## Product
A reconfigurable serial arm for teaching. Its five joints have no motors. A battery carriage rides along the arm, sets one joint at a time and carries the gripper.

## Who needs it, and why
University teaching labs want students to plan for an arm with fewer motors than joints. Students handle the arm and maintain it.

## Goals
- Carry 1 kg at full reach in any attitude, and hold the pose with the power off.
- Reach at least 950 mm from the mounting end.
- Become at least 130 mm shorter on command, so that it can turn in a tighter space.
- Curl at least 130° to either side, with the plane of the curl set at any angle about the arm's axis.
- Turn a joint 50°, or change length fully, within 5 s.
- Run the carriage from end to end within 40 s.
- Grip objects 30 to 90 mm across.
- Drive for 15 minutes on a charge.

## Limits
- Mass 3 kg without payload.
- Fits a 1 m cupboard when straight and shortened.
- Arm and carriage pass an opening 200 mm wide and 180 mm high.
- No trailing cables.
- Dry rooms, 15 to 30 °C.
- The piece at each joint that the carriage engages can be changed with hand keys, with the arm on its stand.
- Five arms a year.

## Must fit
- The lab's stand: a post that needs a socket 24 x 25 mm and 28 mm deep, with four M4 screws through its end on a 15 mm square. Two side plates stand 29 mm apart, each with a 6.4 mm hole inside six 2.4 mm holes on a 17 mm circle.
- The lab's 8.4 V, 0.5 A chargers with 5.5 x 2.1 mm plugs, so a 7.4 V battery.

The designer's answer:

## What 1 kg at full reach does to each joint

I lay the arm out as a roll at the base, three bends and a telescope. The bends are 200 mm apart. I allow 0.5 kg for the carriage and 1.6 kg for the arm beyond the first bend. Full reach puts the gripped object 878 mm from that bend: (1 × 0.88 + 0.5 × 0.82 + 1.6 × 0.37) × 9.81 = about 18 N m.

The motor never lifts that load. It turns a joint only while carriage and payload are parked there, which takes at most (1 × 0.14 + 0.5 × 0.08 + 1.6 × 0.37) × 9.81 = 7.6 N m. Holding and turning are therefore separate problems.

## Choices that shape the arm

| Question | Taken | Rejected, and why |
|---|---|---|
| Where the carriage runs | Grooves above and below, crossing the hinge axes | Rails on the links' sides: 21 mm from the hinge, a 50° bend opens an 18 mm gap outside and closes 18 mm inside |
| What holds a bend | A self-locking worm | A friction clamp: 18 N m / (0.2 × 15 mm) = 6,000 N through printed ears |
| What holds the telescope | A spring-loaded drag | A 40:1 worm: the line would creep at 42 / 40 = 1 mm/s |
| How the carriage pulls itself | A toothed wheel on a belt | A smooth wheel: climbing with 1.5 kg takes 15 N, so 30 N of steady pressure at a friction of 0.5, and slip upsets the position count |

## Hinges that carry weight and track

Each link is 42 mm square. From the second on, its root enters the fork before it and holds a bought worm gearbox, 38 x 36 x 22 mm. Its worm has a lead of atan(0.6 / 8) = 4.3°. Greased steel slips on bronze from about atan(0.1) = 5.7°, so it locks at rest; whether the carriage's shaking lets it creep must be tried under load before release.

An 8 mm hexagon shaft joins the worm wheel to brass hubs bonded in the fork's ears. If one hub took all 18 N m, the 8 mm circle inside the hexagon would see 16 × 18,000 / (π × 8³) = 179 MPa; cold-drawn C45 steel yields in shear at about 0.58 × 565 = 330 MPa.

With the tracks up, gravity tilts the hinge instead of turning it. Two polymer bushes with centres 26.9 mm apart then take 670 N each, or 670 / (12 × 3.7) = 15 MPa. Printed forks vary, so a shim picked at assembly sets the end play to 0.1 mm.

The track ends taper by 25° each, so at 50° two of them lie parallel, 0.9 mm apart. Their rails overlap at the hinge, one above the other, and give a roller a wall on the outside of a bend.

## One motor for five gear trains

The joint motor gives 0.0216 N m at 1,800 rpm. Its pinion passes under every train and meshes only with the lowest gear. Each bend has 2 × 3 × 3 × 40 = 720:1; the roll has 2 × 3 × 4 × 30, the same. Speed is 1,800 / 720 = 2.5 rpm, or 15°/s. At 40 % efficiency the rated torque is 0.0216 × 720 × 0.4 = 6.2 N m.

| Axis | Must hold | Must move | Drive gives |
|---|---|---|---|
| Roll | 16 N m | under 7 N m | 6.2 N m rated, 15.5 peak |
| Bend 2 | 18 N m | 7.6 N m | same |
| Bend 3 | 12 N m | under 7 N m | same |
| Bend 4 | about 8 N m | under 7 N m | same |
| Telescope | 28 N; 37 N pointing down | 28 N spring, besides the drag | 29 N rated, 140 peak, besides the drag |
| Travel | 15 N, by gearhead friction | 15 N climbing | 31 N rated, 43 peak |

Bend 2 can exceed the rated torque, but for a few seconds only. The motor's bridge limits the current at 2.3 A, which also caps the load on the last pinion's teeth at 2.5 × 0.0216 × 6 × 0.9 / 0.0045 = 65 N. Their strength in nylon isn't shown yet; root stress and wear have to be settled before release.

## A telescope that the carriage can ride over

Three nested members give 95 + 55 = 150 mm. Springs push them out, and a 0.8 mm line on a pulley of 4 mm working radius pulls them in. The carriage's guide posts are stepped to suit: 20.4 mm runs between the outer member's fins, 14.4 mm between the middle's, and 7 mm bearings in the tip's groove. A toothed ramp leads the drive wheel to the middle member's belt. The two are in step only every 5 mm, so the length is set in 5 mm steps.

A 28 N line puts 28 × 4 / 9 = 12.4 N mm on the input gear. The drag gives 18 N × 0.2 × 4.1 mm = 14.8 N mm. The margin is thin.

## The carriage

The travel motor turns a 14-tooth wheel at 24 rpm: 14 × 5 × 24 / 60 = 28 mm/s. Its bracket pivots, and two O-rings press the wheel into the belt. Toothed brass sectors bridge the hinges. A Hall sensor finds a magnet at each gear train.

One servo closes both fingers through two ties. The 500 mAh battery, board and switch sit behind the gripper. All drives at peak draw 4.4 A, under the 6 A fuse. The joint motor's six-core ribbon runs down its hollow post, and the travel motor's has a slack loop. Commands come by radio. The only cord in the arm is the telescope's line.

## Materials and processes for five a year

No piece repays a mould.

| Pieces | Material | Process | What it asks of the shape |
|---|---|---|---|
| Base stub, links, tracks, gear blocks and their covers, roll adapter, telescope | PLA, for stiffness | Filament printing | Ears and bars along the layers; bush, bearing and pin seats reamed |
| Deck, lower plate, post, pedestal, sensor holder, cover | PETG, for warmth near motors and battery | Filament printing | A flat face for the bed |
| Gears, wheel, pulley, bracket, ramp | PA12 | Nylon powder printing | Running bores reamed |
| Hinge and roll shafts | C45, zinc plated | Hexagon bar, sawn and turned | Hexagon drives |
| Pins, pulley shaft | Stainless 303 | Turning | Round steps |
| Hubs | Brass C360 | Hexagon bar, broached | Through bores |
| Stub sleeve, spring guide | Aluminium 6061-T6 | Sawn stock | Bar and tube sections |
| Hinge sectors; drag washer | Brass C260; stainless 304 | Laser cutting | Flat outlines |
| Gripper plate, fingers, ties | ABS | Routing, as a laser melts it and frees toxic fumes | 6 and 2 mm sheet; the servo's pocket filed square |
| Springs | Spring steel | Coiling | Closed ends |
| Controller board | FR4 | Etched and placed | Sockets on top |

Gearboxes, motors, servo, bearings, bushes, belts, battery and screws are bought.

## Building it and changing a gear

The arm grows outward from the base stub. From the second on, each link gets its bushes, gearbox, gear train and cover on the bench, then slides into the fork before it. Hubs, shims and shaft follow. The telescope is built aside and held by four screws. Tracks and belts come next. The carriage's lower plate goes on last and closes it round the arm.

The gears run on pins with hexagon sockets, under a cover held by two M3 socket screws. The middle gear overlaps the input gear, so changing the latter means taking off the cover and unscrewing two pins. At the winch the telescope must be right out first, because the drag holds it through these gears. Bare gears would catch fingers and hair, so the covers close each train in front, above and at the ends. Underneath they are open, as pinion and motor pass too close for a wall: the motor's holder clears their edge by 1.1 mm. To meet the pinion, each input gear hangs 26.1 - 18.8 = 7.3 mm out below that edge, so fingers and hair still reach its teeth there: a need missed. A guard on the carriage, beside pinion and input gear, has to be worked out. The bends have no hard stops, and a fork's ears would touch the next cover's rear corners at 52°, before the tracks meet at about 55°; notched, the cover clears the fork up to 57°. Whether fingers and hair also reach the other teeth from below, or any through these notches and the narrow gaps between the covers' ends and the gear blocks, is to be tested. The winch's cover misses a need: it must stay locked until the telescope is out, or the springs throw the telescope at whoever forgets. A lock that only the extended telescope opens has to be worked out.

## Check against the brief

| Target | Verdict |
|---|---|
| 1 kg at full reach, any attitude, power off | Not met on paper; see below |
| Reach 950 mm | Met: 1,074 mm |
| 130 mm shorter | Met: 150 mm; that the drag holds it there is to be tested |
| Curl 130°, any plane | Met: 3 × 50 = 150°, endless roll |
| Joint move in 5 s | Met by rated speed: 50° in 3.3 s, 150 mm in 3.6 s; bend 2 with the payload and the heavier links, and the telescope with a stronger drag, to be tested |
| Carriage run in 40 s | To be tested with the worm gearhead, and over bends; the present gearhead takes 890 / 28 = 32 s at rated speed |
| Objects 30 to 90 mm | Met: 25 to 105 mm |
| 15 minutes' driving | To be tested: 0.5 Ah / 1.6 A = 19 min |
| 3 kg | Met by estimate: about 2.7 kg, against a first budget of 2.3 kg; open again with the larger gearboxes and links and the carriage's new drives |
| 1 m cupboard | Met: 896 mm; open again with the larger links and roll head |
| 200 x 180 mm opening | Met: about 177 x 154 mm, fingers open; open again with the larger links and the carriage's new drives |
| Hand-key gear change | Met at roll and bends: a 2.5 mm key for the cover, 1.5 mm for the pins; open at the winch until its cover has the lock |
| No trailing cables | Met: battery and radio |
| Dry rooms, 15 to 30 °C | To be tested: PLA creeps under lasting load |
| Stand, charger | Met: socket 24 x 25 x 28 mm, four M4 threads on a 15 mm square, 5.5 x 2.1 mm jack; the stub is 28.7 mm across its flats, as 29 mm would leave no play between the stand's plates and might need scraping |

The weak points are these:

- **Worms.** With the arm on its side, 18 N m puts 18 / 0.012 = 1,500 N on a small worm wheel. That is beyond what such boxes are sold for, and a larger one doesn't fit the root. The links and the roll head must grow to take gearboxes rated for the holding torques above plus what the added weight brings, at a cost in mass and in room at the 200 x 180 mm opening. Full payload at full reach waits for these and a load test. The model that follows has neither these gearboxes nor the other changes asked for here, and as each prevents a fall or an injury, all of them hold up its release.
- **Telescope and carriage.** With the arm pointing up and the power off, only friction in the travel motor's gearhead keeps the carriage from running back. That motor needs a self-locking worm gearhead, which may cost speed and room. With the arm pointing down and the telescope about 80 mm in, carriage and payload hang on the middle member's belt and add 15 N to the spring's 22 N. The drag holds only 14.8 × 9 / 4 = 33 N of these 37 N. Its spring must press with well over 37 × 4 / 9 / (0.2 × 4.1) = 20 N, as the members' own weight and the heavier drives on the carriage add to the 37 N; whether the motor still winds the telescope in within 5 s is then to be tested. With the arm pointing up, only the telescope's own spring, 20 N when right out, keeps the 15 N of carriage and payload from sinking; it, and the drag with it, must be matched to the heavier carriage. On its side, the middle member tilts by an estimated 2.6°. The 268 - 221 = 47 mm that it keeps inside the outer member must grow, unless the loaded carriage proves able to cross that kink; less play alone won't do, as 0.3 mm a side makes only atan(0.6 / 47) = 0.7° of it.
- **Grip.** At a friction of 0.5, a smooth 1 kg object needs 10 N from each finger. Nearly shut, the servo gives about 7 N at its rated torque and 21 N at stall. With the power off, only the friction of its gears holds the object. A self-locking worm drive that keeps 20 N on each finger, double the need because the friction is a guess, must replace the servo; its size and mass have to be worked out.
- **Angles.** The joints have no encoders, and the roll and bends have no hard stops. Angles are counted from an entered starting pose, so a lost count means zeroing again. That stays open: a wrong count can drive a bend's tracks together with up to 15.5 N m. Each bend needs stops, and each joint a zero mark that the carriage can read; neither is in the model yet.

design.py (build123d, millimetres) builds the pieces and their assembly, and ends with product, the parts list, where each made piece names the folder of its shop programs. Its other words: bodies: what moves as one, the first standing still; joins: how the copies of a body hold; joints: a tree, each at 0 in the pose drawn; stops: copies that meet at the end of a range; loops: pins that close a linkage; couples: gears, screws, belts and cables; springs: their two ends; cables: drawn only; order: each copy with the way it comes from, and how far; show: about six seconds of the product at work; stands: false if it is held, hung or bolted down; mounted: what a wall, door or bench holds; carries: the load of its use; yearly: how many are made in a year; spec: the ratings, loads, sizes and flows of such a product; drives: what moves each axis; tools: tool points with their payload. Part 1 of 4:

FILE: design.py
"""MASR-3D: a passive five-joint arm, and the battery carriage that rides on it and sets one joint at a time."""

import math

from build123d import *


# ---------------------------------------------------------------- axes and pose
# In a link's frame x runs along the arm from the link's own joint, z out of the upper track; the gears are on -y.
AXIS_Z = 54.7  # the carriage's lowest screws are at z = 0
LONG, SHORT = 200, 100
BEND_RANGE = 50
BEND3_POSE, BEND4_POSE = -50, -34
CARRIAGE_X = 86  # rear edge of the carriage on link 3
PLAY, GLUE = 0.3, 0.2  # between printed faces that slide; in a printed seat that is bonded
SLIP = 0.5  # the second of two printed pegs lies in a slot that is so much longer each way

# ---------------------------------------------------------------- links
LINK_HALF, LINK_EDGE_R = 21, 3
ROOT_START, ROOT_END, ROOT_HALF = -12, 24.5, 15.3
THROAT_BACK, THROAT_R, THROAT_HALF = 35, 5, ROOT_HALF + PLAY
WINDOW_START, WINDOW_HALF = 30, 7.5
WEB = 3  # between the side windows
HUB_AF, HUB_SEAT_Z, HUB_SHOULDER_D, HUB_D, HUB_TOP = 22, 16.8, 18, 12, 25.2  # the hexagon is let into the ear
BUSH_D, BUSH_L, BUSH_FLANGE, BUSH_Z, END_FLOAT = 14, 4, (20, 1), ROOT_HALF, 0.05  # flanged plain bearing 12 x 14 x 4, flush in each cheek of a root
SHIM = (12.1, 18, 0.3)  # DIN 988 ring under each hub's shoulder; its thickness is picked at assembly, to leave the end float with the root midway in the fork
HINGE_AF, HINGE_LENGTH, HEX_PLAY = 8, 55, 0.04  # retaining compound fills the play
EAR_SCREWS_X = (96.5, 111)  # hold the telescope in the last fork
PILOT, CLEAR, HEAD_BORE = 2.3, 3.3, 6  # for 2.9 mm thread-forming screws
SMALL_PILOT, SMALL_CLEAR = 1.8, 2.4  # for 2.2 mm thread-forming screws

# ---------------------------------------------------------------- tracks and belt
TRACK_HALF, TRACK_TOP, GROOVE_W, GROOVE_FLOOR = 10, 34.5, 7.3, 30
TRACK_NOSE, UNDERCUT_D, UNDERCUT_X, UNDERCUT_Z = 0.5, 30.2, (12.1, 9.3), 28
FLARE_HALF, FLARE_L = 5.2, 6  # the groove is wider at a hinge
KNUCKLE_W, KNUCKLE_Z, KNUCKLE_PLAY = 2.4, 33, 0.25  # rail ends that overlap at a hinge
TRACK_SEAT_Z, SPIGOT_D, SPIGOT_H = 25, 8, 1.5
TRACK_HEAD_BORE = HEAD_BORE + SLIP  # lets a track's far screw stand off centre in its slot
LONG_SCREWS_X, SHORT_SCREWS_X = (48, 138), (33.5, 57.5)
BASE_TRACK_START, END_TRACK_END = -41.5, 93
BELT_Y, BELT_Z, BELT_W, BELT_MARGIN = 13, 25.3, 6, 7.5  # on the far side of the upper tracks
BELT_PITCH, BELT_BACK, BELT_TOOTH, BELT_TOOTH_W = 5, 1, 1.2, (2.65, 1.8)  # T5 timing belt
SECTOR_R, SECTOR_T, SECTOR_TEETH, SECTOR_EYE = 13.5, 2.28, range(24, 113, 22), 7  # carries the belt's teeth round each hinge

# ---------------------------------------------------------------- worm gearboxes
CASE_X, CASE_HALF_W, CASE_HALF_H, WORM_X = (-14, 24), 18, 11, 16
BEND_WORM_D, ROLL_WORM_D = 8, 9.5  # stout enough to lock themselves; the rest of the centre distance is the wheel's
WORM_WHEEL_FACE, WORM_WHEEL_HUB_D = 8, 15
CASE_SCREWS = [(x, y) for x in (-4.5, 9.5) for y in (-14.5, 14.5)]
BEND_WORM, ROLL_WORM = 40, 30  # with the spur stages, 720:1 from the motor's shaft to each joint
SHAFT_D, SHAFT_FLAT = 4, 1.5  # D-shafts of worms, pulley and motors
ROLL_X, ROLL_STUB_END = -33, 38
ROLL_SCREWS = [(y, z) for y in (-14, 14) for z in (0, 19)]
FLANGE_SEAT, FLANGE_BORE = 3.6, 7.2  # countersunk heads key the roll gearbox to its adapter
COUNTERSINK, HEAD_SINK = (6.9, 3.4, 1.75), 0.09  # for ISO 10642 M3: mouth, hole and depth; how far under the mouth the head lies
ROLL_AF, ROLL_SHAFT_START, ROLL_SHAFT_END, ROLL_BEARING_X, ROLL_JOURNAL, ROLL_THREAD = 10, -67.5, 16.9, 12, 8, 10
ROLL_SEAT_D, PULLEY_SEAT_D = 16.03, 9.03  # reamed for bonded 688 and 684 bearings
TONGUE_END = 17.6  # of the roll adapter, in the root of link 1
ROLL_HEX_TURN = 30  # puts two flats square to the cross bolt
SLEEVE_AF, STAND_HOLES, STAND_THREAD = 22, 15, 10  # four M4 screws draw the end of the stand's post against the square sleeve
STUB_D, STUB_X, STUB_FLAT, STUB_FLAT_END = 38, (-96, -44.5), 14.35, -60  # the stand's plates are 29 apart
STUB_BED = 18  # a narrow flat on the far side, to print it lying down
SOCKET, SOCKET_SCALLOP_D, SOCKET_END = (24, 25), 27, -68
STUB_HOLES_X, STUB_PCD, STUB_HOLES_D, STUB_BOLT_X = -78, 17, (6.4, 2.4), -58

# ---------------------------------------------------------------- spur trains, module 1: (teeth, profile shift, pressure angle)
MODULE, BACKLASH = 1, 0.16
PINION = (15, 0, 20)  # on the carriage
INPUT_WHEEL, INPUT_PINION = (30, 0, 20), (12, 0.25, 20)
MIDDLE_WHEEL, MIDDLE_PINION = (36, -0.25, 20), (9, 0.3, 25)
BEND_GEAR, ROLL_GEAR = (27, -0.3, 25), (36, -0.3, 25)  # the last stage carries most, and has the stoutest teeth
FACE, STEP, GEAR_GAP = 5.5, 1.1, 0.6
OUTPUT_FACE, GEAR_POCKET = 5.9, 4.7
DRIVE_AF, GEAR_HUB_L, GEAR_HUB_SCREW, SET_SCREW_L = 10, 11, 2.6, 4  # brass hubs between D-shafts and nylon gears
STACK = 2 * FACE + STEP
INPUT_DROP = 25  # degrees by which the input gear hangs below the middle gear
BLOCK_X, BLOCK_T, BLOCK_SEAT = (6, 68.5), 12, 6
BLOCK_SCREWS, WINCH_BLOCK_SCREWS, ROLL_BLOCK_SCREWS = [(34, 10.7), (47.5, -10.7)], [(25, 10.7), (27.5, -10.7)], [(-15.5, 8), (-15.5, -8)]
ROLL_BLOCK_END, ROLL_BLOCK_T = 14, 6
PIN_HEAD_H, PIN_FLANGE, PIN_SLIP, PIN_PLAY = 0.9, 0.6, 0.03, 0.1
INSERT_D, INSERT_L, PIVOT_INSERT_D, PIVOT_INSERT_L = 4, 5.7, 5, 8  # M3 and M4 heat-set inserts
GEAR_PIN, AXLE_PIN, PIVOT_PIN = (3, 23, 6), (3, 18, 6), (4, 21.5, 8.5)  # diameter, length, thread
PIN_SEAT, PIN_RUN = GEAR_PIN[0] + PIN_SLIP, GEAR_PIN[0] + PIN_PLAY
DRAG_SPRING, DRAG_BORE, DRAG_BOSS_D = (7.2, 9.8, 1.9), 10.2, 16  # wave spring in the winch's gear block, as fitted
DRAG_AF, DRAG_T, DRAG_POCKET = 11, 1.9, 1.8  # it presses a washer, which its hexagon keeps from turning, on the back of the input gear
MAGNET_D, MAGNET_H, MAGNET_BEHIND = 6, 3, 20.5  # under each gear block, behind the input gear
GUARD_WALL, GUARD_FOOT, GUARD_BACK = 1.6, 2.5, 1.8  # gear covers; they stand off the block's front, as a fork comes near in a bend
GUARD_Z, GUARD_X, ROLL_GUARD_X, ROLL_GUARD_HIGH = (-18.8, 19.4), (1.2, 72.4), (-52.4, 21.2), ((-52.4, -13.6), 35.4)  # room inside; the carriage's motor passes just below
GUARD_FOOT_X, ROLL_GUARD_FOOT_X = (12, 68), (-10.6, 13.6)
GUARD_SCREWS_X, ROLL_GUARD_SCREWS_X = (17, 60), (-5, 9)
GUARD_NOTCH = (4, 8, 14.4)  # in a cover's rear corners, for the fork's ears: up to x, depth from the block's front, and from z outward

# ---------------------------------------------------------------- telescope, in the frame of link 4
WALL, COVE_R = 2.6, 3
OUTER_HALF, OUTER_X = (25, 24), (121.5, 268)
OUTER_WALL_END, MIDDLE_STROKE, TIP_STROKE = 125.7, 95, 55
MIDDLE_HALF, MIDDLE_X = (22.1, 21.1), (OUTER_WALL_END + MIDDLE_STROKE, 390)
MIDDLE_RELIEF = (249, 14, -8)  # its lower corners are left out before this x, beyond this y and under this z
BAR_HALF, BAR_Z, BAR_LEAD, BAR_ROOM = 10.7, (-12, -6), 1, 0.8  # a bar inside the outer member takes the side load off its half shells
TIP_HALF, TIP_X = (19.2, 18.2), (345, SHORT + 350)  # the last link is 200 to 350 long; its far end
FIN_FOOT, LOWER_FIN_CHAMFER = 21.4, 5
OUTER_FIN_Y, OUTER_FIN = (10.4, 13), [(84.5, 41), (91.5, 46), (247, 46), (268, 35)]
MIDDLE_FIN_Y, MIDDLE_FIN = (7.4, 10.1), [(217, 34), (226, 39.8), (374, 39.8), (390, 29.5)]
BELT_FIN_Y, BELT_FIN_TOP_Y, BELT_FIN_Z = (5.6, 7.9), 9.2, (32.1, 34.4)  # the middle's far upper fin is cranked inward, so that its belt slides into the outer member
MIDDLE_BELT_X, MIDDLE_BELT_Z, MIDDLE_BELT_W = (287, 387), 27.6, 4  # in step with the ramp at full stroke, and at every 5 mm less
RAMP_ANGLE, RAMP_TEETH, RAMP_Z = 10, 6, (24.3, 27.3)  # leads the drive wheel from the outer member's belt in to the middle's
RAMP_PEGS, RAMP_PEG_D, RAMP_FOOT = [(262, 15), (250, 15)], 4, (244, 9)  # the peg nearer the teeth places the ramp
TIP_FIN_Y, TIP_FIN = (GROOVE_W / 2, 5.3), [(328, 29), (337, TRACK_TOP), (TIP_X[1] - 4, TRACK_TOP), (TIP_X[1], TRACK_TOP - 4)]  # they are the walls of a groove like the tracks'
SLOT_W, MIDDLE_PIN, TIP_PIN, OUTER_SLOT_START, MIDDLE_SLOT_START = 6, (256.5, -15), (378.5, -1.5), 133.5, 263
WINCH_X, WINCH_SEAT_START = 86.5, 90  # origin of the fifth gear train
PULLEY_R, PULLEY_FLANGE_D, PULLEY_HALF, LINE_D = 4, 14, 6, 0.8
PULLEY_BEARINGS_Y, COLLAR_D = (-7, -21), 5.4
BULKHEAD, SPRING_RECESS = 4, 1.5
SPRING_D, SPRING_WIRE, SPRING_FREE, SPRING_COILS = 14, 1.1, 440, 79  # 20 to 28 N: lifts the middle member with carriage and payload
TIP_SPRING_WIRE, TIP_SPRING_FREE, TIP_SPRING_COILS = 0.9, 160, 38  # 4 to 8 N, so the tip is the first in and the last out
SLEEVE_BORE, SLEEVE_D, CUP_FLOOR_X = 15.2, 18, (337.5, 339.5)  # round the springs, and the floor between them
TUBE_D, TUBE_WALL, TUBE_X = 10, 1, (115, 225)
END_STOP_X, BASE_STOP_X = 444, -19  # closed ends of the grooves, in the telescope's tip and in the lower base track

# ---------------------------------------------------------------- carriage: x from its rear edge, y and z as on the links
DECK_L, DECK_Y, DECK_Z = 79, (-72, 57.5), (44.5, 50)
DECK_SEAM_Y, DECK_SEAM, DECK_COVE_R = -53, 1, 3
FIN_CLEAR_Z, FIN_CLEAR_Y = 46.3, 13.6
GUIDES_X, GUIDE_STEPS, GUIDE_BEARING_Z = (4, 70), [(20.4, 40), (14.4, 34.7), (4.2, 34.3)], 31.3  # (diameter, down to z)
GUIDE_LEAD = 0.6  # lets a post climb the step from one rail to the next
SPINE_X, SPINE_Y, HAUNCH = (51.5, 77), (43.5, DECK_Y[1]), 6.5  # joins the deck to the lower plate
SPINE_SCREWS = [(x, sum(SPINE_Y) / 2) for x in (56, 64, 72)]
LOWER_L, LOWER_Y, LOWER_T, LOWER_R = 82, -10.5, 6, 12
POST_W, POST_Y, POST_Z, POST_WALL = 20, (-89.5, -72.2), (-36, 49.5), 1.4
POST_TAB_Y, POST_TAB_Z, POST_SCREWS = -54, (32.5, 40.5), [(10.5, -66.5), (15.5, -59)]
MOTOR_X, MOTOR_FACE_Y = 19.5, -46.7
MOTOR_PLATE, MOTOR_HOLES = 2.5, 17  # face of a 25 mm gear motor
JOINT_MOTOR = [(25, 17), (24.4, 31), (17, 12)]  # (diameter, length) of gearhead, motor and encoder; as sold it is so long that its end stands out of the post
PINION_Y, PINION_FACE, PINION_FLAT, PINION_SLACK = -33.6, 10, -6, 0.25
CRADLE_W, CRADLE_TOP = 6.5, -22
HOLDER_Z, HOLDER_FOOT, HOLDER_SCREWS = (-31, -27), 2, [(3.2, -51), (3.2, -60)]
SENSOR_Y, SENSOR_Z = -30, -22
TRAVEL_MOTOR = [(20, 23), (20, 21), (19, 5)]
WHEEL_X, WHEEL_TEETH, WHEEL_D, WHEEL_Z, TRAVEL_FACE_Z, TRAVEL_HOLES = 10.5, (14, -0.6, 20), 21.4, (24.8, 31.8), 35, 15
PIVOT, BRACKET_Z, BRACKET_ARM_Z, BRACKET_ARM_W = (49.7, 20), (32.5, 41.8), 36.3, 11
BRACKET_DIP, BRACKET_SWING = 8, 20  # degrees of room: in to the middle member's belt, and out over the teeth at a hinge bent right over
BAND_Y, BAND_PEGS_X, BAND_PEG_D, BAND_D, BANDS_Z = 53, (4.5, 31), 5.5, 2, (38, 40.2)
COVER_X, COVER_HALF, COVER_TOP, COVER_WALL = (5, 55.5), 44, 87.5, 1.8
BAY_Y, BAY_TOP = 9, 84.4  # the cover's far rear corner is open for the travel motor's swing
PEDESTAL_X, PEDESTAL_HALF, PLATE_Z = (46, 79.5), 38, (79.7, 85.7)
COVER_SCREWS = [(49.7, y) for y in (-33.5, -14, 14, 33.5)]
PLATE_SCREWS = [(74.7, y) for y in (-33.5, 33.5)]
PEDESTAL_SCREWS = [COVER_SCREWS[0], COVER_SCREWS[3], *PLATE_SCREWS]
BATTERY, BATTERY_AT = (25, 46, 13), (29, -14)
SWELL, BATTERY_ROOF = 1.3, 1.2  # foam lets the pouch swell; the roof keeps the board's pins off it
BOARD_Z, BOARD_T = 68, 1.6  # the sockets' pins, 1.8 long, end 0.7 over the battery's roof
BOARD_OUTLINE = [(7.5, -37), (45, -37), (45, 12), (39, 12), (39, 19.5), (45, 19.5), (45, 41), (25.3, 41), (25.3, 12.5), (18.7, 12.5), (15, 8.8), (7.5, 8.8)]
BOARD_SCREWS = [(11, -33.5), (11, 5.3), (28.8, 18)]
SOCKETS = {  # x, y, poles, series; the Hall sensor's is of a smaller series than the servo's, so that their leads can't be swapped
    "joint": (35, -33, 6, "XH"), "travel": (35.2, 37.2, 6, "XH"), "hall": (20, -33, 3, "PH"), "servo": (38.8, -15.5, 3, "XH"),
    "battery": (37.8, 8, 4, "XH"), "switch": (37.8, 23.4, 4, "XH"), "charge": (40.3, 30.3, 2, "XH")}
SOCKET_PITCH = {"XH": 2.5, "PH": 2}  # JST
SOCKET_BODY = {"XH": (4.9, 5.75, 7), "PH": (3.9, 4.5, 6)}  # length beyond the row of pins, width, height
PLUG_BODY = {"XH": (3.2, 4.1, 9.8), "PH": (2.8, 3.4, 8)}  # likewise, as plugged in
SWITCH_AT, SWITCH_WALL_X = (36.4, 43.6, 57.6), 25
JACK_AT, PEDESTAL_WALL = (62, PEDESTAL_HALF, 64), 2  # for the charger, in the pedestal's far wall
LEAD_SLOT = (31, -39.8)  # through the deck

# ---------------------------------------------------------------- gripper, in the carriage's frame
SERVO_X, SERVO, SERVO_OUTPUT_Y = 65, (20, 40), -9.5
SERVO_SCREWS = [(SERVO_X + x, y) for x in (-5, 5) for y in (-24, 24)]  # standard servo: 48 x 10
PLATE_OUTLINE = [(45.5, 38.5), (75.5, 38.5), (93.5, 22), (93.5, 15), (88, 5)]
FINGER_PIVOT, FINGER_PIN, FINGER_LOBE_R, FINGER_HOLE = (85.5, 21), (81.7, 6), 4.6, (134.5, 10.7)
FINGER_BACK = [(101, 29.5), (125, 23), (146.5, 4.5)]
FINGER_BITE = [(132, 0.1), (124, 13.5), (108, 11), (99, 15.3), (90.5, 9)]
FINGER_T, TIE_T, TIE_R, JOINT_GAP, TIE_THREAD = 6, 2, 4.2, 0.2, 4
SHOULDERS, TIE_SPACER = (2.5, 5), 2.5
CRANK_PIN, HORN_ARM, HORN_WEB, GRIP_TURN = (55.5, 0), 4, 1.2, 80

# ---------------------------------------------------------------- worked-out sizes
X, Y, Z = Vector(1, 0, 0), Vector(0, 1, 0), Vector(0, 0, 1)
BOTH = (1, -1)
CUT = Mode.SUBTRACT
LINK3 = Pos(0, 0, AXIS_Z)
LINK2 = LINK3 * Rot(0, 0, -BEND3_POSE) * Pos(-LONG, 0, 0)
LINK1 = LINK2 * Pos(-SHORT, 0, 0)
LINK4 = LINK3 * Pos(LONG, 0, 0) * Rot(0, 0, BEND4_POSE)
CARRIAGE = LINK3 * Pos(CARRIAGE_X, 0, 0)
WINCH = LINK4 * Pos(WINCH_X, LINK_HALF - OUTER_HALF[0], 0)
ROLL_BOX = Location(Plane((ROLL_X, 0, 0), Z, -X))
BLOCK_FRONT = -LINK_HALF - BLOCK_T
GEAR_Y = BLOCK_FRONT - GEAR_GAP
GEAR_HUB_Y = GEAR_Y - GEAR_POCKET + GEAR_HUB_L
PIN_Y = GEAR_Y - STACK + PIN_HEAD_H
GUARD_FRONT = GEAR_Y - STACK - GEAR_GAP
DRAG_FLOOR_Y = GEAR_Y + DRAG_T + DRAG_SPRING[2]
SET_SCREW_R = SHAFT_FLAT + SET_SCREW_L
WHEEL_FACE = WHEEL_Z[1] - WHEEL_Z[0]


def apart(a, b):
    """Centre distance of two gears."""
    return MODULE * (a[0] + b[0]) / 2


def polar(r, degrees, centre=(0, 0)):
    return centre[0] + r * math.cos(math.radians(degrees)), centre[1] + r * math.sin(math.radians(degrees))


def bearing_to(a, b):
    """Direction from a to b, in degrees."""
    return math.degrees(math.atan2(b[1] - a[1], b[0] - a[0]))


def train_axes(worm, gear):
    """(x, z) of the worm shaft, the middle gear and the input gear."""
    middle = (worm[0] + math.sqrt(apart(gear, MIDDLE_PINION) ** 2 - worm[1] ** 2), 0)
    return worm, middle, polar(apart(MIDDLE_WHEEL, INPUT_PINION), -INPUT_DROP, middle)


BEND_AXES, ROLL_AXES = train_axes((WORM_X, 0), BEND_GEAR), train_axes((ROLL_X, WORM_X), ROLL_GEAR)
MOTOR_Z = BEND_AXES[2][1] - apart(PINION, INPUT_WHEEL) - PINION_SLACK
SENSOR_X = MOTOR_X - MAGNET_BEHIND
MAGNET_Y = BLOCK_FRONT + BLOCK_T / 2 - 1
PULLEY_X = WINCH_X + WORM_X
BULKHEAD_X = (TIP_X[0] - TIP_STROKE - BULKHEAD, TIP_X[0] - TIP_STROKE)
SPRING_X, TIP_SPRING_X = (OUTER_WALL_END - SPRING_RECESS, CUP_FLOOR_X[0]), (CUP_FLOOR_X[1], TIP_X[1] - BULKHEAD + SPRING_RECESS)
CUP_END = CUP_FLOOR_X[1] + SPRING_RECESS
BUSH_SEAT_Z, BUSH_RECESS_D = BUSH_Z - BUSH_FLANGE[1], BUSH_FLANGE[0] + 1.4
JOURNAL_END, SHOULDER_Z = BUSH_Z - BUSH_L + SHIM[2], BUSH_Z + END_FLOAT + SHIM[2]
HUB_LEAD_D = HINGE_AF + 1.6
ROOF_Z = DECK_Z[1] + BATTERY[2] + SWELL
WHEEL_AT = (WHEEL_X, BELT_Y + BELT_BACK + WHEEL_D / 2 + 0.02)
WHEEL_PITCH_R = WHEEL_TEETH[0] * BELT_PITCH / (2 * math.pi)
BELT_STEP = BELT_Y - BELT_FIN_Y[1]  # how much further in the middle member's belt lies
MIDDLE_DIP = bearing_to(WHEEL_AT, PIVOT) + math.degrees(math.asin((WHEEL_AT[1] - BELT_STEP - PIVOT[1]) / math.dist(PIVOT, WHEEL_AT)))  # the bracket's angle there
FINGER_Z = PLATE_Z[1] + JOINT_GAP
TIES_Z = [FINGER_Z + FINGER_T + lift for lift in (JOINT_GAP, TIE_SPACER)]
HORN_Z = (PLATE_Z[1] + 1.8, FINGER_Z + FINGER_T)
TIE_LENGTH = math.dist(CRANK_PIN, FINGER_PIN)
END_BELT_X, FIN_BELT_X = (BELT_MARGIN, 82.5), (82.5, 267.5)
BASE_BELT_X = (-37.5, SHORT - BELT_MARGIN)


# ---------------------------------------------------------------- features
def facing(point, way):
    """A place at the point whose z axis points that way."""
    return Location(Plane(Vector(point), z_dir=way))


def on_side(centre, y, angle=0):
    """A place on the gear side: x stays along the arm, z points outward (-y)."""
    return Pos(centre[0], y, centre[1]) * Rot(90, 0, 0) * Rot(0, 0, angle)


def slab(x, y, z, mode=Mode.ADD):
    """A block between two values on each axis."""
    with Locations(tuple(sum(span) / 2 for span in (x, y, z))):
        Box(*(abs(b - a) for a, b in (x, y, z)), mode=mode)


def boss(points, way, d, length, mode=Mode.ADD):
    """Cylinders that start at the points and run that way."""
    with Locations(*[facing(p, way) for p in points]):
        Cylinder(d / 2, length, align=(Align.CENTER, Align.CENTER, Align.MIN), mode=mode)


def bore(points, way, d, depth):
    boss(points, way, d, depth, CUT)


def cone(points, way, d, end_d, length, mode=CUT):
    """Countersinks and lead-ins: d across at the points, end_d further on."""
    with Locations(*[facing(p, way) for p in points]):
        Cone(d / 2, end_d / 2, length, align=(Align.CENTER, Align.CENTER, Align.MIN), mode=mode)


def seat(points, way, d, depth, lead=0.4):
    """A bore with a lead-in chamfer."""
    bore(points, way, d, depth)
    cone(points, way, d + 2 * lead, d, lead)


def slip_slot(point, way, width):
    """A sketch of a short slot along the arm, facing that way."""
    with BuildSketch(Plane(point, x_dir=X, z_dir=way)) as sketch:
        SlotCenterToCenter(2 * SLIP, width)
    return sketch.sketch


def peg_seats(points, way, d, depth, lead=0.4):
    """For two pegs in a row along the arm: a round seat places the piece, and a slot keeps it from turning."""
    placing, slipping = points
    seat([placing], way, d, depth, lead)
    extrude(slip_slot(slipping, way, d), depth, mode=CUT)
    extrude(slip_slot(slipping, way, d + 2 * lead), lead, taper=45, mode=CUT)


def outline(plane, points):
    """A sketch of one polygon."""
    with BuildSketch(plane) as sketch:
        with BuildLine():
            Polyline(*points, close=True)
        make_face()
    return sketch.sketch


def turned(profile):
    """A piece turned about z from (radius, z) corners."""
    with BuildPart() as part:
        revolve(outline(Plane.XZ, profile), Axis.Z)
    return part.part


def hexagon(plane, across_flats, rotation=0):
    with BuildSketch(plane) as sketch:
        RegularPolygon(across_flats / 2, 6, major_radius=False, rotation=rotation)
    return sketch.sketch


def d_section(plane, grow=0.0):
    """The section of a D-shaft; the flat looks along the plane's y."""
    with BuildSketch(plane) as sketch:
        Circle((SHAFT_D + grow) / 2)
        with Locations((0, SHAFT_FLAT + grow / 2)):
            Rectangle(SHAFT_D, SHAFT_D, align=(Align.CENTER, Align.MIN), mode=CUT)
    return sketch.sketch


def d_flat(start, end):
    """The flat of a D-shaft that runs along z."""
    slab((-SHAFT_D, SHAFT_D), (SHAFT_FLAT, SHAFT_D), (start, end), CUT)


def d_bore(height, play, angle=0):
    """A D-bore along z, with lead-ins."""
    extrude(d_section(Plane.XY.rotated((0, 0, angle)), play), height, dir=Z, mode=CUT)
    cone([(0, 0, 0)], Z, SHAFT_D + 0.6, SHAFT_D - 1.2, 0.9)
    cone([(0, 0, height)], -Z, SHAFT_D + 0.6, SHAFT_D - 1.2, 0.9)


def teeth(gear, z=0.0, module=MODULE, tip=None, root=None):
    """An involute gear's outline at height z, with a tooth on +x. The roots are fully rounded; one that is given is flat, for a belt's teeth."""
    count, shift, pressure = gear
    angle, r, flat = math.radians(pressure), module * count / 2, bool(root)
    base = r * math.cos(angle)
    tip = tip or r + module * (shift + (0.8 if count < 14 else 1))
    root = root or r - module * (1.25 - shift)
    start = max(base, root + 0.35 * module)

    def involute(a):
        return math.tan(a) - a

    def half(radius):
        thick = module * (math.pi / 2 + 2 * shift * math.tan(angle)) - BACKLASH / 2
        return math.degrees(thick / (2 * r) + involute(angle) - involute(math.acos(min(1, base / radius))))

    flank = (start, 0.6 * start + 0.4 * tip, tip)
    with BuildSketch(Plane.XY.offset(z)) as sketch:
        with BuildLine():
            for a in (360 * k / count for k in range(count)):
                ThreePointArc(*[polar(q, a - half(q)) for q in flank])
                RadiusArc(polar(tip, a - half(tip)), polar(tip, a + half(tip)), -tip)
                ThreePointArc(*[polar(q, a + half(q)) for q in flank])
                ends = (a + half(start), a + 360 / count - half(start))
                if flat:
                    Polyline(polar(start, ends[0]), polar(root, ends[0]), polar(root, ends[1]), polar(start, ends[1]))
                else:
                    ThreePointArc(polar(start, ends[0]), polar(root, sum(ends) / 2), polar(start, ends[1]))
        make_face()
    return sketch.sketch


# ---------------------------------------------------------------- links
def link(length, track_screws, hubs=True, hinged=True):
    """Root with the gearbox pocket, two bars with a web, and the fork for the next link."""
    start, pocket_end = CASE_X if hinged else (ROOT_START, TONGUE_END)
    with BuildPart() as part:
        with BuildSketch():
            with BuildLine():
                Polyline((length, LINK_HALF), (start, LINK_HALF), (start, -LINK_HALF), (length, -LINK_HALF))
                ThreePointArc((length, -LINK_HALF), (length + LINK_HALF, 0), (length, LINK_HALF))
            make_face()
        extrude(amount=LINK_HALF, both=True)
        fillet([e for e in part.edges() if abs(e.center().Z) > WINDOW_HALF and e.center().X > 0], LINK_EDGE_R)
        with BuildSketch(Plane.XZ):
            with Locations((length - THROAT_BACK, 0)):
                RectangleRounded(2 * THROAT_BACK, 2 * THROAT_HALF, THROAT_R, align=(Align.MIN, Align.CENTER))
            with Locations((pocket_end + 0.1, 0)):
                Rectangle(40, 2 * CASE_HALF_H + 0.2, align=(Align.MAX, Align.CENTER))
            with Locations(*[(ROOT_END, s * (ROOT_HALF + 5)) for s in BOTH]):
                Rectangle(40, 10, align=(Align.MAX, Align.CENTER))
        extrude(amount=LINK_HALF, both=True, mode=CUT)
        chamfer([e for e in part.edges().filter_by(Axis.Y) if e.center().X < start + 0.1], 0.8)
        for s in BOTH:
            slab((WINDOW_START, length), (s * WEB / 2, s * LINK_HALF), (-WINDOW_HALF, WINDOW_HALF), CUT)
            mouths = [(x, y, s * ROOT_HALF) for x, y in CASE_SCREWS]
            bore(mouths, -s * Z, 3.4, 5)
            cone(mouths, -s * Z, *COUNTERSINK)
            if hinged:
                bore([(0, 0, s * BUSH_SEAT_Z)], s * Z, BUSH_RECESS_D, 2)
                seat([(0, 0, s * BUSH_SEAT_Z)], -s * Z, BUSH_D, BUSH_L)
            else:
                bore([(0, 0, s * ROOT_HALF)], -s * Z, 9, 5)
            mouths = [(x, 0, s * LINK_HALF) for x in track_screws]
            peg_seats(mouths, -s * Z, SPIGOT_D + 0.2, SPIGOT_H + 0.3)
            bore(mouths, -s * Z, PILOT, 11)
            if hubs:
                extrude(hexagon(Plane(origin=(length, 0, s * HUB_SEAT_Z)), HUB_AF + GLUE), LINK_HALF, dir=s * Z, mode=CUT)
                seat([(length, 0, s * HUB_SEAT_Z)], -s * Z, HUB_SHOULDER_D + 2 * PLAY, 2)
            else:
                bore([(x, 0, s * LINK_HALF) for x in EAR_SCREWS_X], -s * Z, CLEAR, 6)
        for x, z in BLOCK_SCREWS * hinged:
            bore([(x, -LINK_HALF, z)], Y, PILOT, 9)
    return part.part


def make_long_link():
    return link(LONG, LONG_SCREWS_X)


def make_base_link():
    with BuildPart() as part:
        add(link(SHORT, SHORT_SCREWS_X, hinged=False))
        bore([(TONGUE_END, 0, 0)], X, 10.4, 5.2)  # for the roll shaft's washer and screw
    return part.part


def make_end_link():
    return link(SHORT, SHORT_SCREWS_X, hubs=False)


def knuckle(x, inward):
    """The rails of two tracks reach the hinge axis, one above the other, so that a roller has a wall on the outside of a bend."""
    upper, lower = (KNUCKLE_Z, TRACK_TOP), (GROOVE_FLOOR + KNUCKLE_PLAY, KNUCKLE_Z - KNUCKLE_PLAY)
    own, other = (lower, (lower[1], TRACK_TOP)) if inward > 0 else (upper, (UNDERCUT_Z, KNUCKLE_Z))
    tip = FLARE_HALF + KNUCKLE_W
    reach = math.sin(math.radians(BEND_RANGE)) * tip + 0.4
    for s in BOTH:
        slab((x + inward * 0.1, x + inward * FLARE_L), (s * GROOVE_W / 2, s * tip), own)
        room = [(0, GROOVE_W / 2 - 0.7), (reach, GROOVE_W / 2 - 0.7), (reach, FLARE_HALF + 0.2), (reach / 2, tip + 1.2), (0, tip + 1.2)]
        extrude(outline(Plane.XY.offset(other[0]), [(x + inward * u, s * v) for u, v in room]), other[1] - other[0], dir=Z, mode=CUT)
    mouth = [(x + inward * u, s * v) for s in BOTH for u, v in ((0, FLARE_HALF), (FLARE_L, GROOVE_W / 2))[::s]]
    extrude(outline(Plane.XY.offset(GROOVE_FLOOR), mouth), TRACK_TOP - GROOVE_FLOOR, dir=Z, mode=CUT)


def track(start, end, screws, rib=None):
    """A grooved rail. At a hinge its end is tapered for the bend and undercut for the hub. rib: x span of the seat for the belt."""
    taper = math.tan(math.radians(BEND_RANGE / 2))
    hinged = (start == 0, end in (SHORT, LONG))
    ys = (BELT_Y, 0, -TRACK_HALF)
    rear = [(start + hinged[0] * (TRACK_NOSE + abs(y) * taper), y) for y in ys]
    front = [(end - hinged[1] * (TRACK_NOSE + abs(y) * taper), y) for y in ys]
    with BuildPart() as part:
        extrude(outline(Plane.XY.offset(LINK_HALF), rear + front[::-1]), TRACK_TOP - LINK_HALF, dir=Z)
        slab((start, end), (TRACK_HALF, BELT_Y), (LINK_HALF, BELT_Z - 0.5 if rib else TRACK_TOP), CUT)
        if rib:
            ramp = [(TRACK_HALF, TRACK_TOP), (BELT_Y, TRACK_TOP), (BELT_Y, TRACK_TOP - BELT_Y + TRACK_HALF)]
            extrude(outline(Plane.YZ.offset(start), ramp), end - start, dir=X, mode=CUT)
            if rib[1] < end:
                slab((rib[1], end), (TRACK_HALF, BELT_Y), (LINK_HALF, TRACK_TOP), CUT)
        groove_start = start if rib or hinged[0] else BASE_STOP_X
        slab((groove_start, end), (-GROOVE_W / 2, GROOVE_W / 2), (GROOVE_FLOOR, TRACK_TOP), CUT)
        for x, inward in [(x, inward) for x, inward, hinge in zip((start, end), BOTH, hinged) if hinge]:
            slab((x, x + inward * (BELT_MARGIN - 0.5)), (TRACK_HALF, BELT_Y), (LINK_HALF, TRACK_TOP), CUT)
            bore([(x, 0, LINK_HALF)], Z, UNDERCUT_D, UNDERCUT_Z - LINK_HALF)
            for length, side in zip(UNDERCUT_X, (TRACK_HALF, BELT_Y)):
                slab((x, x + inward * length), (-side, side), (LINK_HALF, UNDERCUT_Z), CUT)
            knuckle(x, inward)
        across = (-TRACK_HALF, TRACK_HALF + 0.8)
        slab((start, ROOT_END), across, (LINK_HALF, LINK_HALF + PLAY), CUT)
        if not hinged[0]:
            slab((start, ROOT_START + 0.5), across, (LINK_HALF, CASE_X[1] + 0.5), CUT)
        boss([(x, 0, LINK_HALF) for x in screws], -Z, SPIGOT_D, SPIGOT_H)
        bore([(x, 0, TRACK_SEAT_Z) for x in screws], Z, TRACK_HEAD_BORE, 10)
        bore([(screws[0], 0, TRACK_SEAT_Z)], -Z, CLEAR, 10)
        extrude(slip_slot((screws[1], 0, TRACK_SEAT_Z), -Z, CLEAR), 10, mode=CUT)
    return part.part


def make_upper_base_track():
    return track(BASE_TRACK_START, SHORT, SHORT_SCREWS_X, (BASE_TRACK_START, SHORT))


def make_lower_base_track():
    return track(BASE_TRACK_START, SHORT, SHORT_SCREWS_X)


def make_upper_long_track():
    return track(0, LONG, LONG_SCREWS_X, (0, LONG))


def make_lower_long_track():
    return track(0, LONG, LONG_SCREWS_X)


def make_upper_end_track():
    return track(0, END_TRACK_END, SHORT_SCREWS_X, END_BELT_X)


def make_lower_end_track():
    return track(0, END_TRACK_END, SHORT_SCREWS_X)


def rack(count):
    """Corners of a row of belt teeth: along the row, and out from the land."""
    foot, top = BELT_TOOTH_W
    return [((k + 0.5) * BELT_PITCH + u / 2, v) for k in range(count) for u, v in ((-foot, 0), (-top, BELT_TOOTH), (top, BELT_TOOTH), (foot, 0))]


def belt(start, end, y=BELT_Y, z=BELT_Z, width=BELT_W):
    """A length of open timing belt, teeth outward."""
    land = y + BELT_BACK
    back = [(end - 0.1, land), (end - 0.1, y), (start + 0.1, y), (start + 0.1, land)]
    with BuildPart() as part:
        extrude(outline(Plane.XY.offset(z), back + [(start + u, land + v) for u, v in rack(round((end - start) / BELT_PITCH))]), width, dir=Z)
    return part.part


def make_hinge_sector():
    """Sits on the hinge shaft, under the tracks' noses; the drive wheel rolls over its teeth from one belt to the next."""
    foot, top = (math.degrees(w / 2 / r) for w, r in zip(BELT_TOOTH_W, (SECTOR_R, SECTOR_R + BELT_TOOTH)))
    corners = [polar(r, a + side * half) for a in SECTOR_TEETH for r, side, half in ((SECTOR_R, -1, foot), (SECTOR_R + BELT_TOOTH, -1, top), (SECTOR_R + BELT_TOOTH, 1, top), (SECTOR_R, 1, foot))]
    eye = [polar(SECTOR_EYE, a) for a in (SECTOR_TEETH[-1] + 70, (SECTOR_TEETH[0] + SECTOR_TEETH[-1]) / 2 + 180, SECTOR_TEETH[0] - 70)]
    with BuildPart() as part:
        with BuildSketch():
            with BuildLine():
                Polyline(eye[2], *corners, eye[0])
                ThreePointArc(*eye)
            make_face()
            add(hexagon(Plane.XY, HINGE_AF + 0.2), mode=CUT)
        extrude(amount=SECTOR_T, dir=Z)
    return part.part


def make_hinge_hub():
    """Its hexagon carries the torque into an ear of the fork; its journal runs in the root's bush, and the shim on its shoulder on the bush's flange. z = 0 is the middle of the link."""
    r, shoulder, corner = HUB_D / 2, HUB_SHOULDER_D / 2, HUB_AF / 2 + 2
    profile = [
        (0, JOURNAL_END), (r - 0.4, JOURNAL_END), (r, JOURNAL_END + 0.4), (r, SHOULDER_Z), (shoulder, SHOULDER_Z), (shoulder, HUB_SEAT_Z), (corner - 1.5, HUB_SEAT_Z), (corner, HUB_SEAT_Z + 0.8),
        (corner, LINK_HALF), (r, LINK_HALF), (r, HUB_TOP - 0.4), (r - 0.4, HUB_TOP), (0, HUB_TOP)]
    with BuildPart() as part:
        add(turned(profile))
        extrude(hexagon(Plane.XY, HUB_AF), HUB_TOP, mode=Mode.INTERSECT)
        extrude(hexagon(Plane.XY, HINGE_AF + HEX_PLAY), HUB_TOP, mode=CUT)
        cone([(0, 0, HUB_TOP)], -Z, HUB_LEAD_D, HINGE_AF - 0.2, 0.9)
        cone([(0, 0, JOURNAL_END)], Z, HUB_LEAD_D, HINGE_AF - 0.2, 0.9)
    return part.part


def flanged_bush():
    """Pressed into its seat; z = 0 is the middle of the link."""
    inside, r, flange = HUB_D / 2 + 0.03, BUSH_D / 2 + 0.02, BUSH_FLANGE[0] / 2
    return turned([(inside, BUSH_Z - BUSH_L), (r, BUSH_Z - BUSH_L), (r, BUSH_SEAT_Z), (flange, BUSH_SEAT_Z), (flange, BUSH_Z), (inside, BUSH_Z)])


def make_hinge_shaft():
    end, r = HINGE_LENGTH / 2, HINGE_AF / 2
    with BuildPart() as part:
        extrude(hexagon(Plane.XY, HINGE_AF), end, both=True)
        add(turned([(0, -end), (r - 0.3, -end), (r + 0.7, 1 - end), (r + 0.7, end - 1), (r - 0.3, end), (0, end)]), mode=Mode.INTERSECT)
    return part.part


# ---------------------------------------------------------------- worm gearboxes (bought)
def gearbox_holes(roll):
    """Mouth and direction of the M3 holes in a case."""
    if roll:
        return [(Vector(z, y, -CASE_HALF_H), Z) for y, z in ROLL_SCREWS]
    return [(Vector(x, y, s * CASE_HALF_H), -s * Z) for s in BOTH for x, y in CASE_SCREWS]


def gearbox_case(roll):
    worm_d = ROLL_WORM_D if roll else BEND_WORM_D
    with BuildPart() as part:
        slab(CASE_X, (-CASE_HALF_W, CASE_HALF_W), (-CASE_HALF_H, CASE_HALF_H))
        chamfer(part.edges(), 0.8)
        Cylinder(WORM_X - worm_d / 2 + 0.9, WORM_WHEEL_FACE + 0.2, mode=CUT)
        Cylinder(WORM_WHEEL_HUB_D / 2 + 0.03, 2 * CASE_HALF_H, mode=CUT)
        bore([(WORM_X, -7.1, 0)], Y, worm_d + 2, 14.2)
        bore([(WORM_X, -CASE_HALF_W, 0)], Y, SHAFT_D + 0.06, 2 * CASE_HALF_W)
        for mouth, way in gearbox_holes(roll):
            bore([mouth], way, 3, 6)
    return part.part


def worm_wheel(worm_d, across_flats):
    with BuildPart() as part:
        Cylinder(WORM_X - worm_d / 2, WORM_WHEEL_FACE)
        Cylinder(WORM_WHEEL_HUB_D / 2, 2 * CASE_HALF_H)
        extrude(hexagon(Plane.XY, across_flats + HEX_PLAY), CASE_HALF_H, both=True, mode=CUT)
    return part.part


def worm(d, far_end):
    with BuildPart() as part:
        Cylinder(d / 2 - 0.1, 14)
        boss([(0, 0, -far_end)], Z, SHAFT_D, far_end - GEAR_Y + FACE)
        d_flat(-GEAR_HUB_Y, FACE - GEAR_Y)
    return part.part


# ---------------------------------------------------------------- roll joint
def make_base_stub():
    """Round stub with a square socket and two bolt circles for the stand."""
    bolt_seat = SLEEVE_AF / 2
    with BuildPart() as part:
        with BuildSketch(Plane.YZ.offset(STUB_X[0])):
            Circle(STUB_D / 2)
        extrude(amount=STUB_X[1] - STUB_X[0])
        slab(STUB_X, (STUB_BED, STUB_D), (-STUB_FLAT, STUB_FLAT), CUT)
        with BuildSketch(Plane.YZ.offset(STUB_X[0])):
            Circle(SOCKET_SCALLOP_D / 2)
            Rectangle(STUB_D, SOCKET[1] - 8, mode=Mode.INTERSECT)
            Rectangle(*SOCKET)
        extrude(amount=SOCKET_END - STUB_X[0], mode=CUT)
        for s in BOTH:
            slab((STUB_X[0], STUB_FLAT_END), (-STUB_D / 2, STUB_D / 2), (s * STUB_FLAT, s * STUB_D), CUT)
        with BuildSketch(Plane.XY):
            with Locations((STUB_HOLES_X, 0)):
                Circle(STUB_HOLES_D[0] / 2)
                with PolarLocations(STUB_PCD / 2, 6):
                    Circle(STUB_HOLES_D[1] / 2)
        extrude(amount=STUB_FLAT, both=True, mode=CUT)
        with BuildSketch(Plane.YZ.offset(SOCKET_END)):
            Rectangle(SLEEVE_AF + GLUE, SLEEVE_AF + GLUE)
        extrude(amount=STUB_X[1] - SOCKET_END, mode=CUT)
        chamfer(part.faces().sort_by(Axis.X)[-1].inner_wires()[0].edges(), 0.6)
        bore([(STUB_BOLT_X, -bolt_seat, 0)], -Y, 10, 10)
        extrude(hexagon(Plane.XZ.offset(-bolt_seat).shift_origin((STUB_BOLT_X, bolt_seat, 0)), 7.3), 10, dir=Y, mode=CUT)
    return part.part


STAND_SCREWS = [(sx * STAND_HOLES / 2, sy * STAND_HOLES / 2, 0) for sx in BOTH for sy in BOTH]


def make_stub_sleeve():
    """Takes the arm's load from the roll shaft straight to the stand's post, past the printed stub. z = 0 is the floor of the stub's socket."""
    length = STUB_X[1] - SOCKET_END
    with BuildPart() as part:
        add(brick((SLEEVE_AF, SLEEVE_AF, length)))
        extrude(hexagon(Plane.XY, ROLL_AF + HEX_PLAY), length, mode=CUT)
        cone([(0, 0, length)], -Z, ROLL_AF + 2.2, ROLL_AF - 0.2, 1.2)
        bore([(0, -SLEEVE_AF, STUB_BOLT_X - SOCKET_END)], Y, 4.2, 2 * SLEEVE_AF)
        bore(STAND_SCREWS, Z, 4, STAND_THREAD)
        bore(STAND_SCREWS, Z, 3.3, length)
    return part.part


def make_roll_shaft():
    """Hexagon shaft, keyed in the stub and the worm wheel, with a journal for the second bearing."""
    end, r, big = ROLL_SHAFT_END, ROLL_JOURNAL / 2, ROLL_AF / 2 + 1
    profile = [(ROLL_SHAFT_START, 0), (ROLL_SHAFT_START, big - 1.3), (ROLL_SHAFT_START + 1.3, big), (ROLL_BEARING_X - 1.1, big), (ROLL_BEARING_X, big - 1.1), (ROLL_BEARING_X, r), (end - 0.4, r), (end, r - 0.4), (end, 0)]
    with BuildPart() as part:
        revolve(outline(Plane.XY, profile), Axis.X)
        extrude(hexagon(Plane.YZ.offset(ROLL_SHAFT_START), ROLL_AF, ROLL_HEX_TURN), end - ROLL_SHAFT_START, mode=Mode.INTERSECT)
        bore([(STUB_BOLT_X, -ROLL_AF, 0)], Y, 4.2, 2 * ROLL_AF)
        bore([(end, 0, 0)], -X, 4, ROLL_THREAD)
        bore([(end, 0, 0)], -X, 3.3, ROLL_THREAD + 2.5)
    return part.part


def make_roll_adapter():
    """Flange for the roll gearbox, on a tongue that fills the root pocket of link 1 and carries the second bearing."""
    face = ROLL_X + CASE_HALF_H
    with BuildPart() as part:
        slab((face, ROOT_START - 0.2), (-LINK_HALF, LINK_HALF), CASE_X)
        slab((face, TONGUE_END), (-LINK_HALF, LINK_HALF), (-CASE_HALF_H, CASE_HALF_H))
        chamfer(part.edges().filter_by(Axis.Y).group_by(Axis.X)[-1], 0.8)
        bore([(face, 0, 0)], X, 13.8, 50)
        seat([(TONGUE_END, 0, 0)], -X, ROLL_SEAT_D, TONGUE_END - ROLL_BEARING_X)
        bore([(face, y, z) for y, z in ROLL_SCREWS], X, 3.4, 6)
        mouths = [(face + FLANGE_SEAT, y, z) for y, z in ROLL_SCREWS]
        bore(mouths, X, FLANGE_BORE, 45)
        cone(mouths, -X, *COUNTERSINK)
        for s in BOTH:
            bore([(x, y, s * CASE_HALF_H) for x, y in CASE_SCREWS], -s * Z, 4, 5.5)
        bore([(x, -LINK_HALF, z) for x, z in ROLL_BLOCK_SCREWS], Y, PILOT, 9)
    return part.part

# ---------------------------------------------------------------- spur trains
def guard_seats(axes):
    """Where the screws of a gear cover enter the top of its block."""
    return [(x, BLOCK_FRONT + BLOCK_T / 2, ROOT_HALF) for x in (GUARD_SCREWS_X if axes is BEND_AXES else ROLL_GUARD_SCREWS_X)]


def block_features(axes, screws):
    """Room for shaft and hub, pin seats, screw holes and magnet pocket of a gear block."""
    bore([(axes[0][0], BLOCK_FRONT, axes[0][1])], Y, 6.4, 20)
    bore([(axes[0][0], GEAR_HUB_Y + 0.5, axes[0][1])], -Y, DRIVE_AF + 2.4, 10)
    if axes is BEND_AXES:
        bore([(WORM_X, GEAR_HUB_Y - GEAR_HUB_SCREW, 0)], -Z, 3.4, ROOT_HALF)  # for the hub's set screw
    seat([(x, BLOCK_FRONT, z) for x, z in axes[1:]], Y, PIN_SEAT, 20, lead=0.2)
    bore([(x, -LINK_HALF - INSERT_L, z) for x, z in axes[1:]], Y, INSERT_D, 10)
    bore([(x, -LINK_HALF - BLOCK_SEAT, z) for x, z in screws], -Y, HEAD_BORE, 10)
    bore([(x, BLOCK_FRONT, z) for x, z in screws], Y, CLEAR, 20)
    bore([(axes[2][0] - MAGNET_BEHIND, MAGNET_Y, -ROOT_HALF)], Z, MAGNET_D + 0.2, MAGNET_H)
    bore(guard_seats(axes), -Z, INSERT_D, INSERT_L + 1.3)


def make_gear_block():
    with BuildPart() as part:
        slab(BLOCK_X, (BLOCK_FRONT, -LINK_HALF), (-ROOT_HALF, ROOT_HALF))
        slab((WINDOW_START + 0.1, 52), (-LINK_HALF, 2 - LINK_HALF), (0.1 - WINDOW_HALF, WINDOW_HALF - 0.1))  # key in the link's window
        chamfer(part.faces().sort_by(Axis.Y)[-1].edges(), 0.5)
        block_features(BEND_AXES, BLOCK_SCREWS)
    return part.part


def make_winch_gear_block():
    drag = on_side(BEND_AXES[2], BLOCK_FRONT)
    with BuildPart() as part:
        slab(BLOCK_X, (BLOCK_FRONT, -LINK_HALF), (-ROOT_HALF, ROOT_HALF))
        boss([(WORM_X, -LINK_HALF, 0)], Y, 11.8, 1.8)  # pilot
        boss([drag.position], Y, DRAG_BOSS_D, BLOCK_T)
        block_features(BEND_AXES, WINCH_BLOCK_SCREWS)
        extrude(hexagon(Plane(drag), DRAG_AF + 2 * PLAY), DRAG_POCKET, dir=Y, mode=CUT)
        bore([drag.position], Y, DRAG_BORE, DRAG_FLOOR_Y - BLOCK_FRONT)
    return part.part


def make_drag_washer():
    """The brake face of the winch; it takes up the heat of a stroke."""
    with BuildPart() as part:
        extrude(hexagon(Plane.XY, DRAG_AF), DRAG_T)
        bore([(0, 0, 0)], Z, GEAR_PIN[0] + PLAY, DRAG_T)
    return part.part


def make_roll_gear_block():
    start, flange_end = ROLL_X - CASE_HALF_H, ROOT_START - 0.2
    side = [(start, -ROOT_HALF), (ROLL_BLOCK_END, -ROOT_HALF), (ROLL_BLOCK_END, ROOT_HALF), (flange_end, ROOT_HALF), (flange_end - 9, CASE_X[1]), (start, CASE_X[1])]
    with BuildPart() as part:
        extrude(outline(Plane.XZ.offset(LINK_HALF), side), ROLL_BLOCK_T, dir=-Y)
        slab((start, ROLL_BLOCK_END), (BLOCK_FRONT, -LINK_HALF), (-ROOT_HALF, 4))
        chamfer(part.edges().filter_by(Axis.Y).group_by(Axis.Z)[0].sort_by(Axis.X)[0], 2.5)
        slab((ROLL_GUARD_FOOT_X[0], ROLL_BLOCK_END), (BLOCK_FRONT, -LINK_HALF), (0, ROOT_HALF))  # seat for the gear cover
        slab((start, ROLL_X + CASE_HALF_H - 0.2), (-LINK_HALF, -CASE_HALF_W - 0.1), CASE_X)
        block_features(ROLL_AXES, ROLL_BLOCK_SCREWS)
    return part.part


def gear_cover(x, foot_x, axes):
    """Closed in front, above and at the ends; open underneath, where the carriage's pinion passes. Its foot lies on the gear block."""
    (low, top), wall = GUARD_Z, GUARD_WALL
    back, foot, rise = BLOCK_FRONT - GUARD_BACK, ROOT_HALF + GUARD_FOOT, top - ROOT_HALF
    edge = -LINK_HALF - 1
    profile = [(edge, ROOT_HALF), (edge, foot), (back, foot), (back, top + wall), (back - 0.8 - rise, top + wall), (back - 0.8 - rise, top), (back - 0.8, ROOT_HALF)]
    with BuildPart() as part:
        slab((x[0] - wall, x[1] + wall), (GUARD_FRONT - wall, back), (low, top + wall))
        slab(x, (GUARD_FRONT, back), (low, top), CUT)
        extrude(outline(Plane.YZ.offset(foot_x[0]), profile), foot_x[1] - foot_x[0], dir=X)
        bore(guard_seats(axes), Z, 3.4, GUARD_FOOT)
    return part.part


def make_gear_cover():
    """The wall between its notches dips into the fork's throat in a bend."""
    end, depth, start = GUARD_NOTCH
    with BuildPart() as part:
        add(gear_cover(GUARD_X, GUARD_FOOT_X, BEND_AXES))
        for s in BOTH:
            slab((GUARD_X[0] - 2 * GUARD_WALL, end), (BLOCK_FRONT - depth, BLOCK_FRONT), (s * start, s * (GUARD_Z[1] + 2 * GUARD_WALL)), CUT)
    return part.part


def make_roll_gear_cover():
    """Taller over the output gear, and closed behind it above the block."""
    (start, end), top = ROLL_GUARD_HIGH
    wall, back, low = GUARD_WALL, -LINK_HALF - ROLL_BLOCK_T - 1, GUARD_Z[1]
    with BuildPart() as part:
        add(gear_cover(ROLL_GUARD_X, ROLL_GUARD_FOOT_X, ROLL_AXES))
        slab((start - wall, end + wall), (GUARD_FRONT - wall, back), (low, top + wall))
        slab((start, end), (GUARD_FRONT, back - wall), (low - 1, top), CUT)
        slab((start, end), (back - wall, back), (low - 1, CASE_X[1] + 0.4), CUT)
    return part.part


def compound_gear(back, back_face, front):
    with BuildPart() as part:
        extrude(teeth(back), back_face, dir=Z)
        extrude(teeth(front, back_face), STACK - back_face, dir=Z)
        seat([(0, 0, 0)], Z, PIN_RUN, STACK, lead=0.2)
        bore([(0, 0, STACK)], -Z, GEAR_PIN[0] + 2 * PIN_FLANGE + 0.5, PIN_HEAD_H)
    return part.part


def make_input_gear():
    return compound_gear(INPUT_WHEEL, FACE, INPUT_PINION)


def make_middle_gear():
    return compound_gear(MIDDLE_PINION, FACE + STEP, MIDDLE_WHEEL)


def shaft_gear(gear):
    """Bonded on its hexagon hub."""
    with BuildPart() as part:
        extrude(teeth(gear), OUTPUT_FACE, dir=Z)
        extrude(hexagon(Plane.XY, DRIVE_AF + GLUE), GEAR_POCKET, mode=CUT)
        bore([(0, 0, 0)], Z, SHAFT_D + 0.4, OUTPUT_FACE)
    return part.part


def make_output_gear():
    return shaft_gear(BEND_GEAR)


def make_roll_output_gear():
    return shaft_gear(ROLL_GEAR)


def drive_hub(length, screw_z):
    """The D-bore carries the torque; an M3 set screw on the flat keeps the hub in place."""
    with BuildPart() as part:
        extrude(hexagon(Plane.XY, DRIVE_AF), length)
        d_bore(length, HEX_PLAY)
        bore([(0, SHAFT_FLAT - 0.5, screw_z)], Y, 3, DRIVE_AF)
    return part.part


def make_gear_hub():
    return drive_hub(GEAR_HUB_L, GEAR_HUB_SCREW)


def make_wheel_hub():
    return drive_hub(WHEEL_FACE, WHEEL_FACE / 2)


PINION_SCREW_WAY = Vector(*polar(1, 90 + PINION_FLAT))  # through a gap between two teeth
PINION_ROOT = PINION_SCREW_WAY * MODULE * (PINION[0] / 2 - 1.25) + Z * PINION_FACE / 2


def make_motor_pinion():
    with BuildPart() as part:
        extrude(teeth(PINION), PINION_FACE, dir=Z)
        d_bore(PINION_FACE, PIN_PLAY, PINION_FLAT)
        bore([Z * PINION_FACE / 2], PINION_SCREW_WAY, 1.6, PINION[0])  # tapped M2 for a set screw
    return part.part


def pin_socket(d):
    """Across flats and depth of the hexagon socket in a pin's head."""
    return d / 2, 0.7 * d


def threaded_pin(d, length, thread):
    """Plain shank with a threaded end and a low head; z = 0 is the underside of the head."""
    r, head, (key, depth) = d / 2, d / 2 + PIN_FLANGE, pin_socket(d)
    with BuildPart() as part:
        add(turned([(0, -length), (r - 0.4, -length), (r, 0.4 - length), (r, 0), (head, 0), (head, PIN_HEAD_H), (0, PIN_HEAD_H)]))
        extrude(hexagon(Plane.XY.offset(PIN_HEAD_H), key), -depth, mode=CUT)
        bore([(0, 0, PIN_HEAD_H)], -Z, key, depth + 0.3)
        cone([(0, 0, PIN_HEAD_H - depth - 0.3)], -Z, key, 0, 0.3 * key)
    return part.part


def make_gear_pin():
    return threaded_pin(*GEAR_PIN)


def make_axle_pin():
    return threaded_pin(*AXLE_PIN)


def make_pivot_pin():
    return threaded_pin(*PIVOT_PIN)
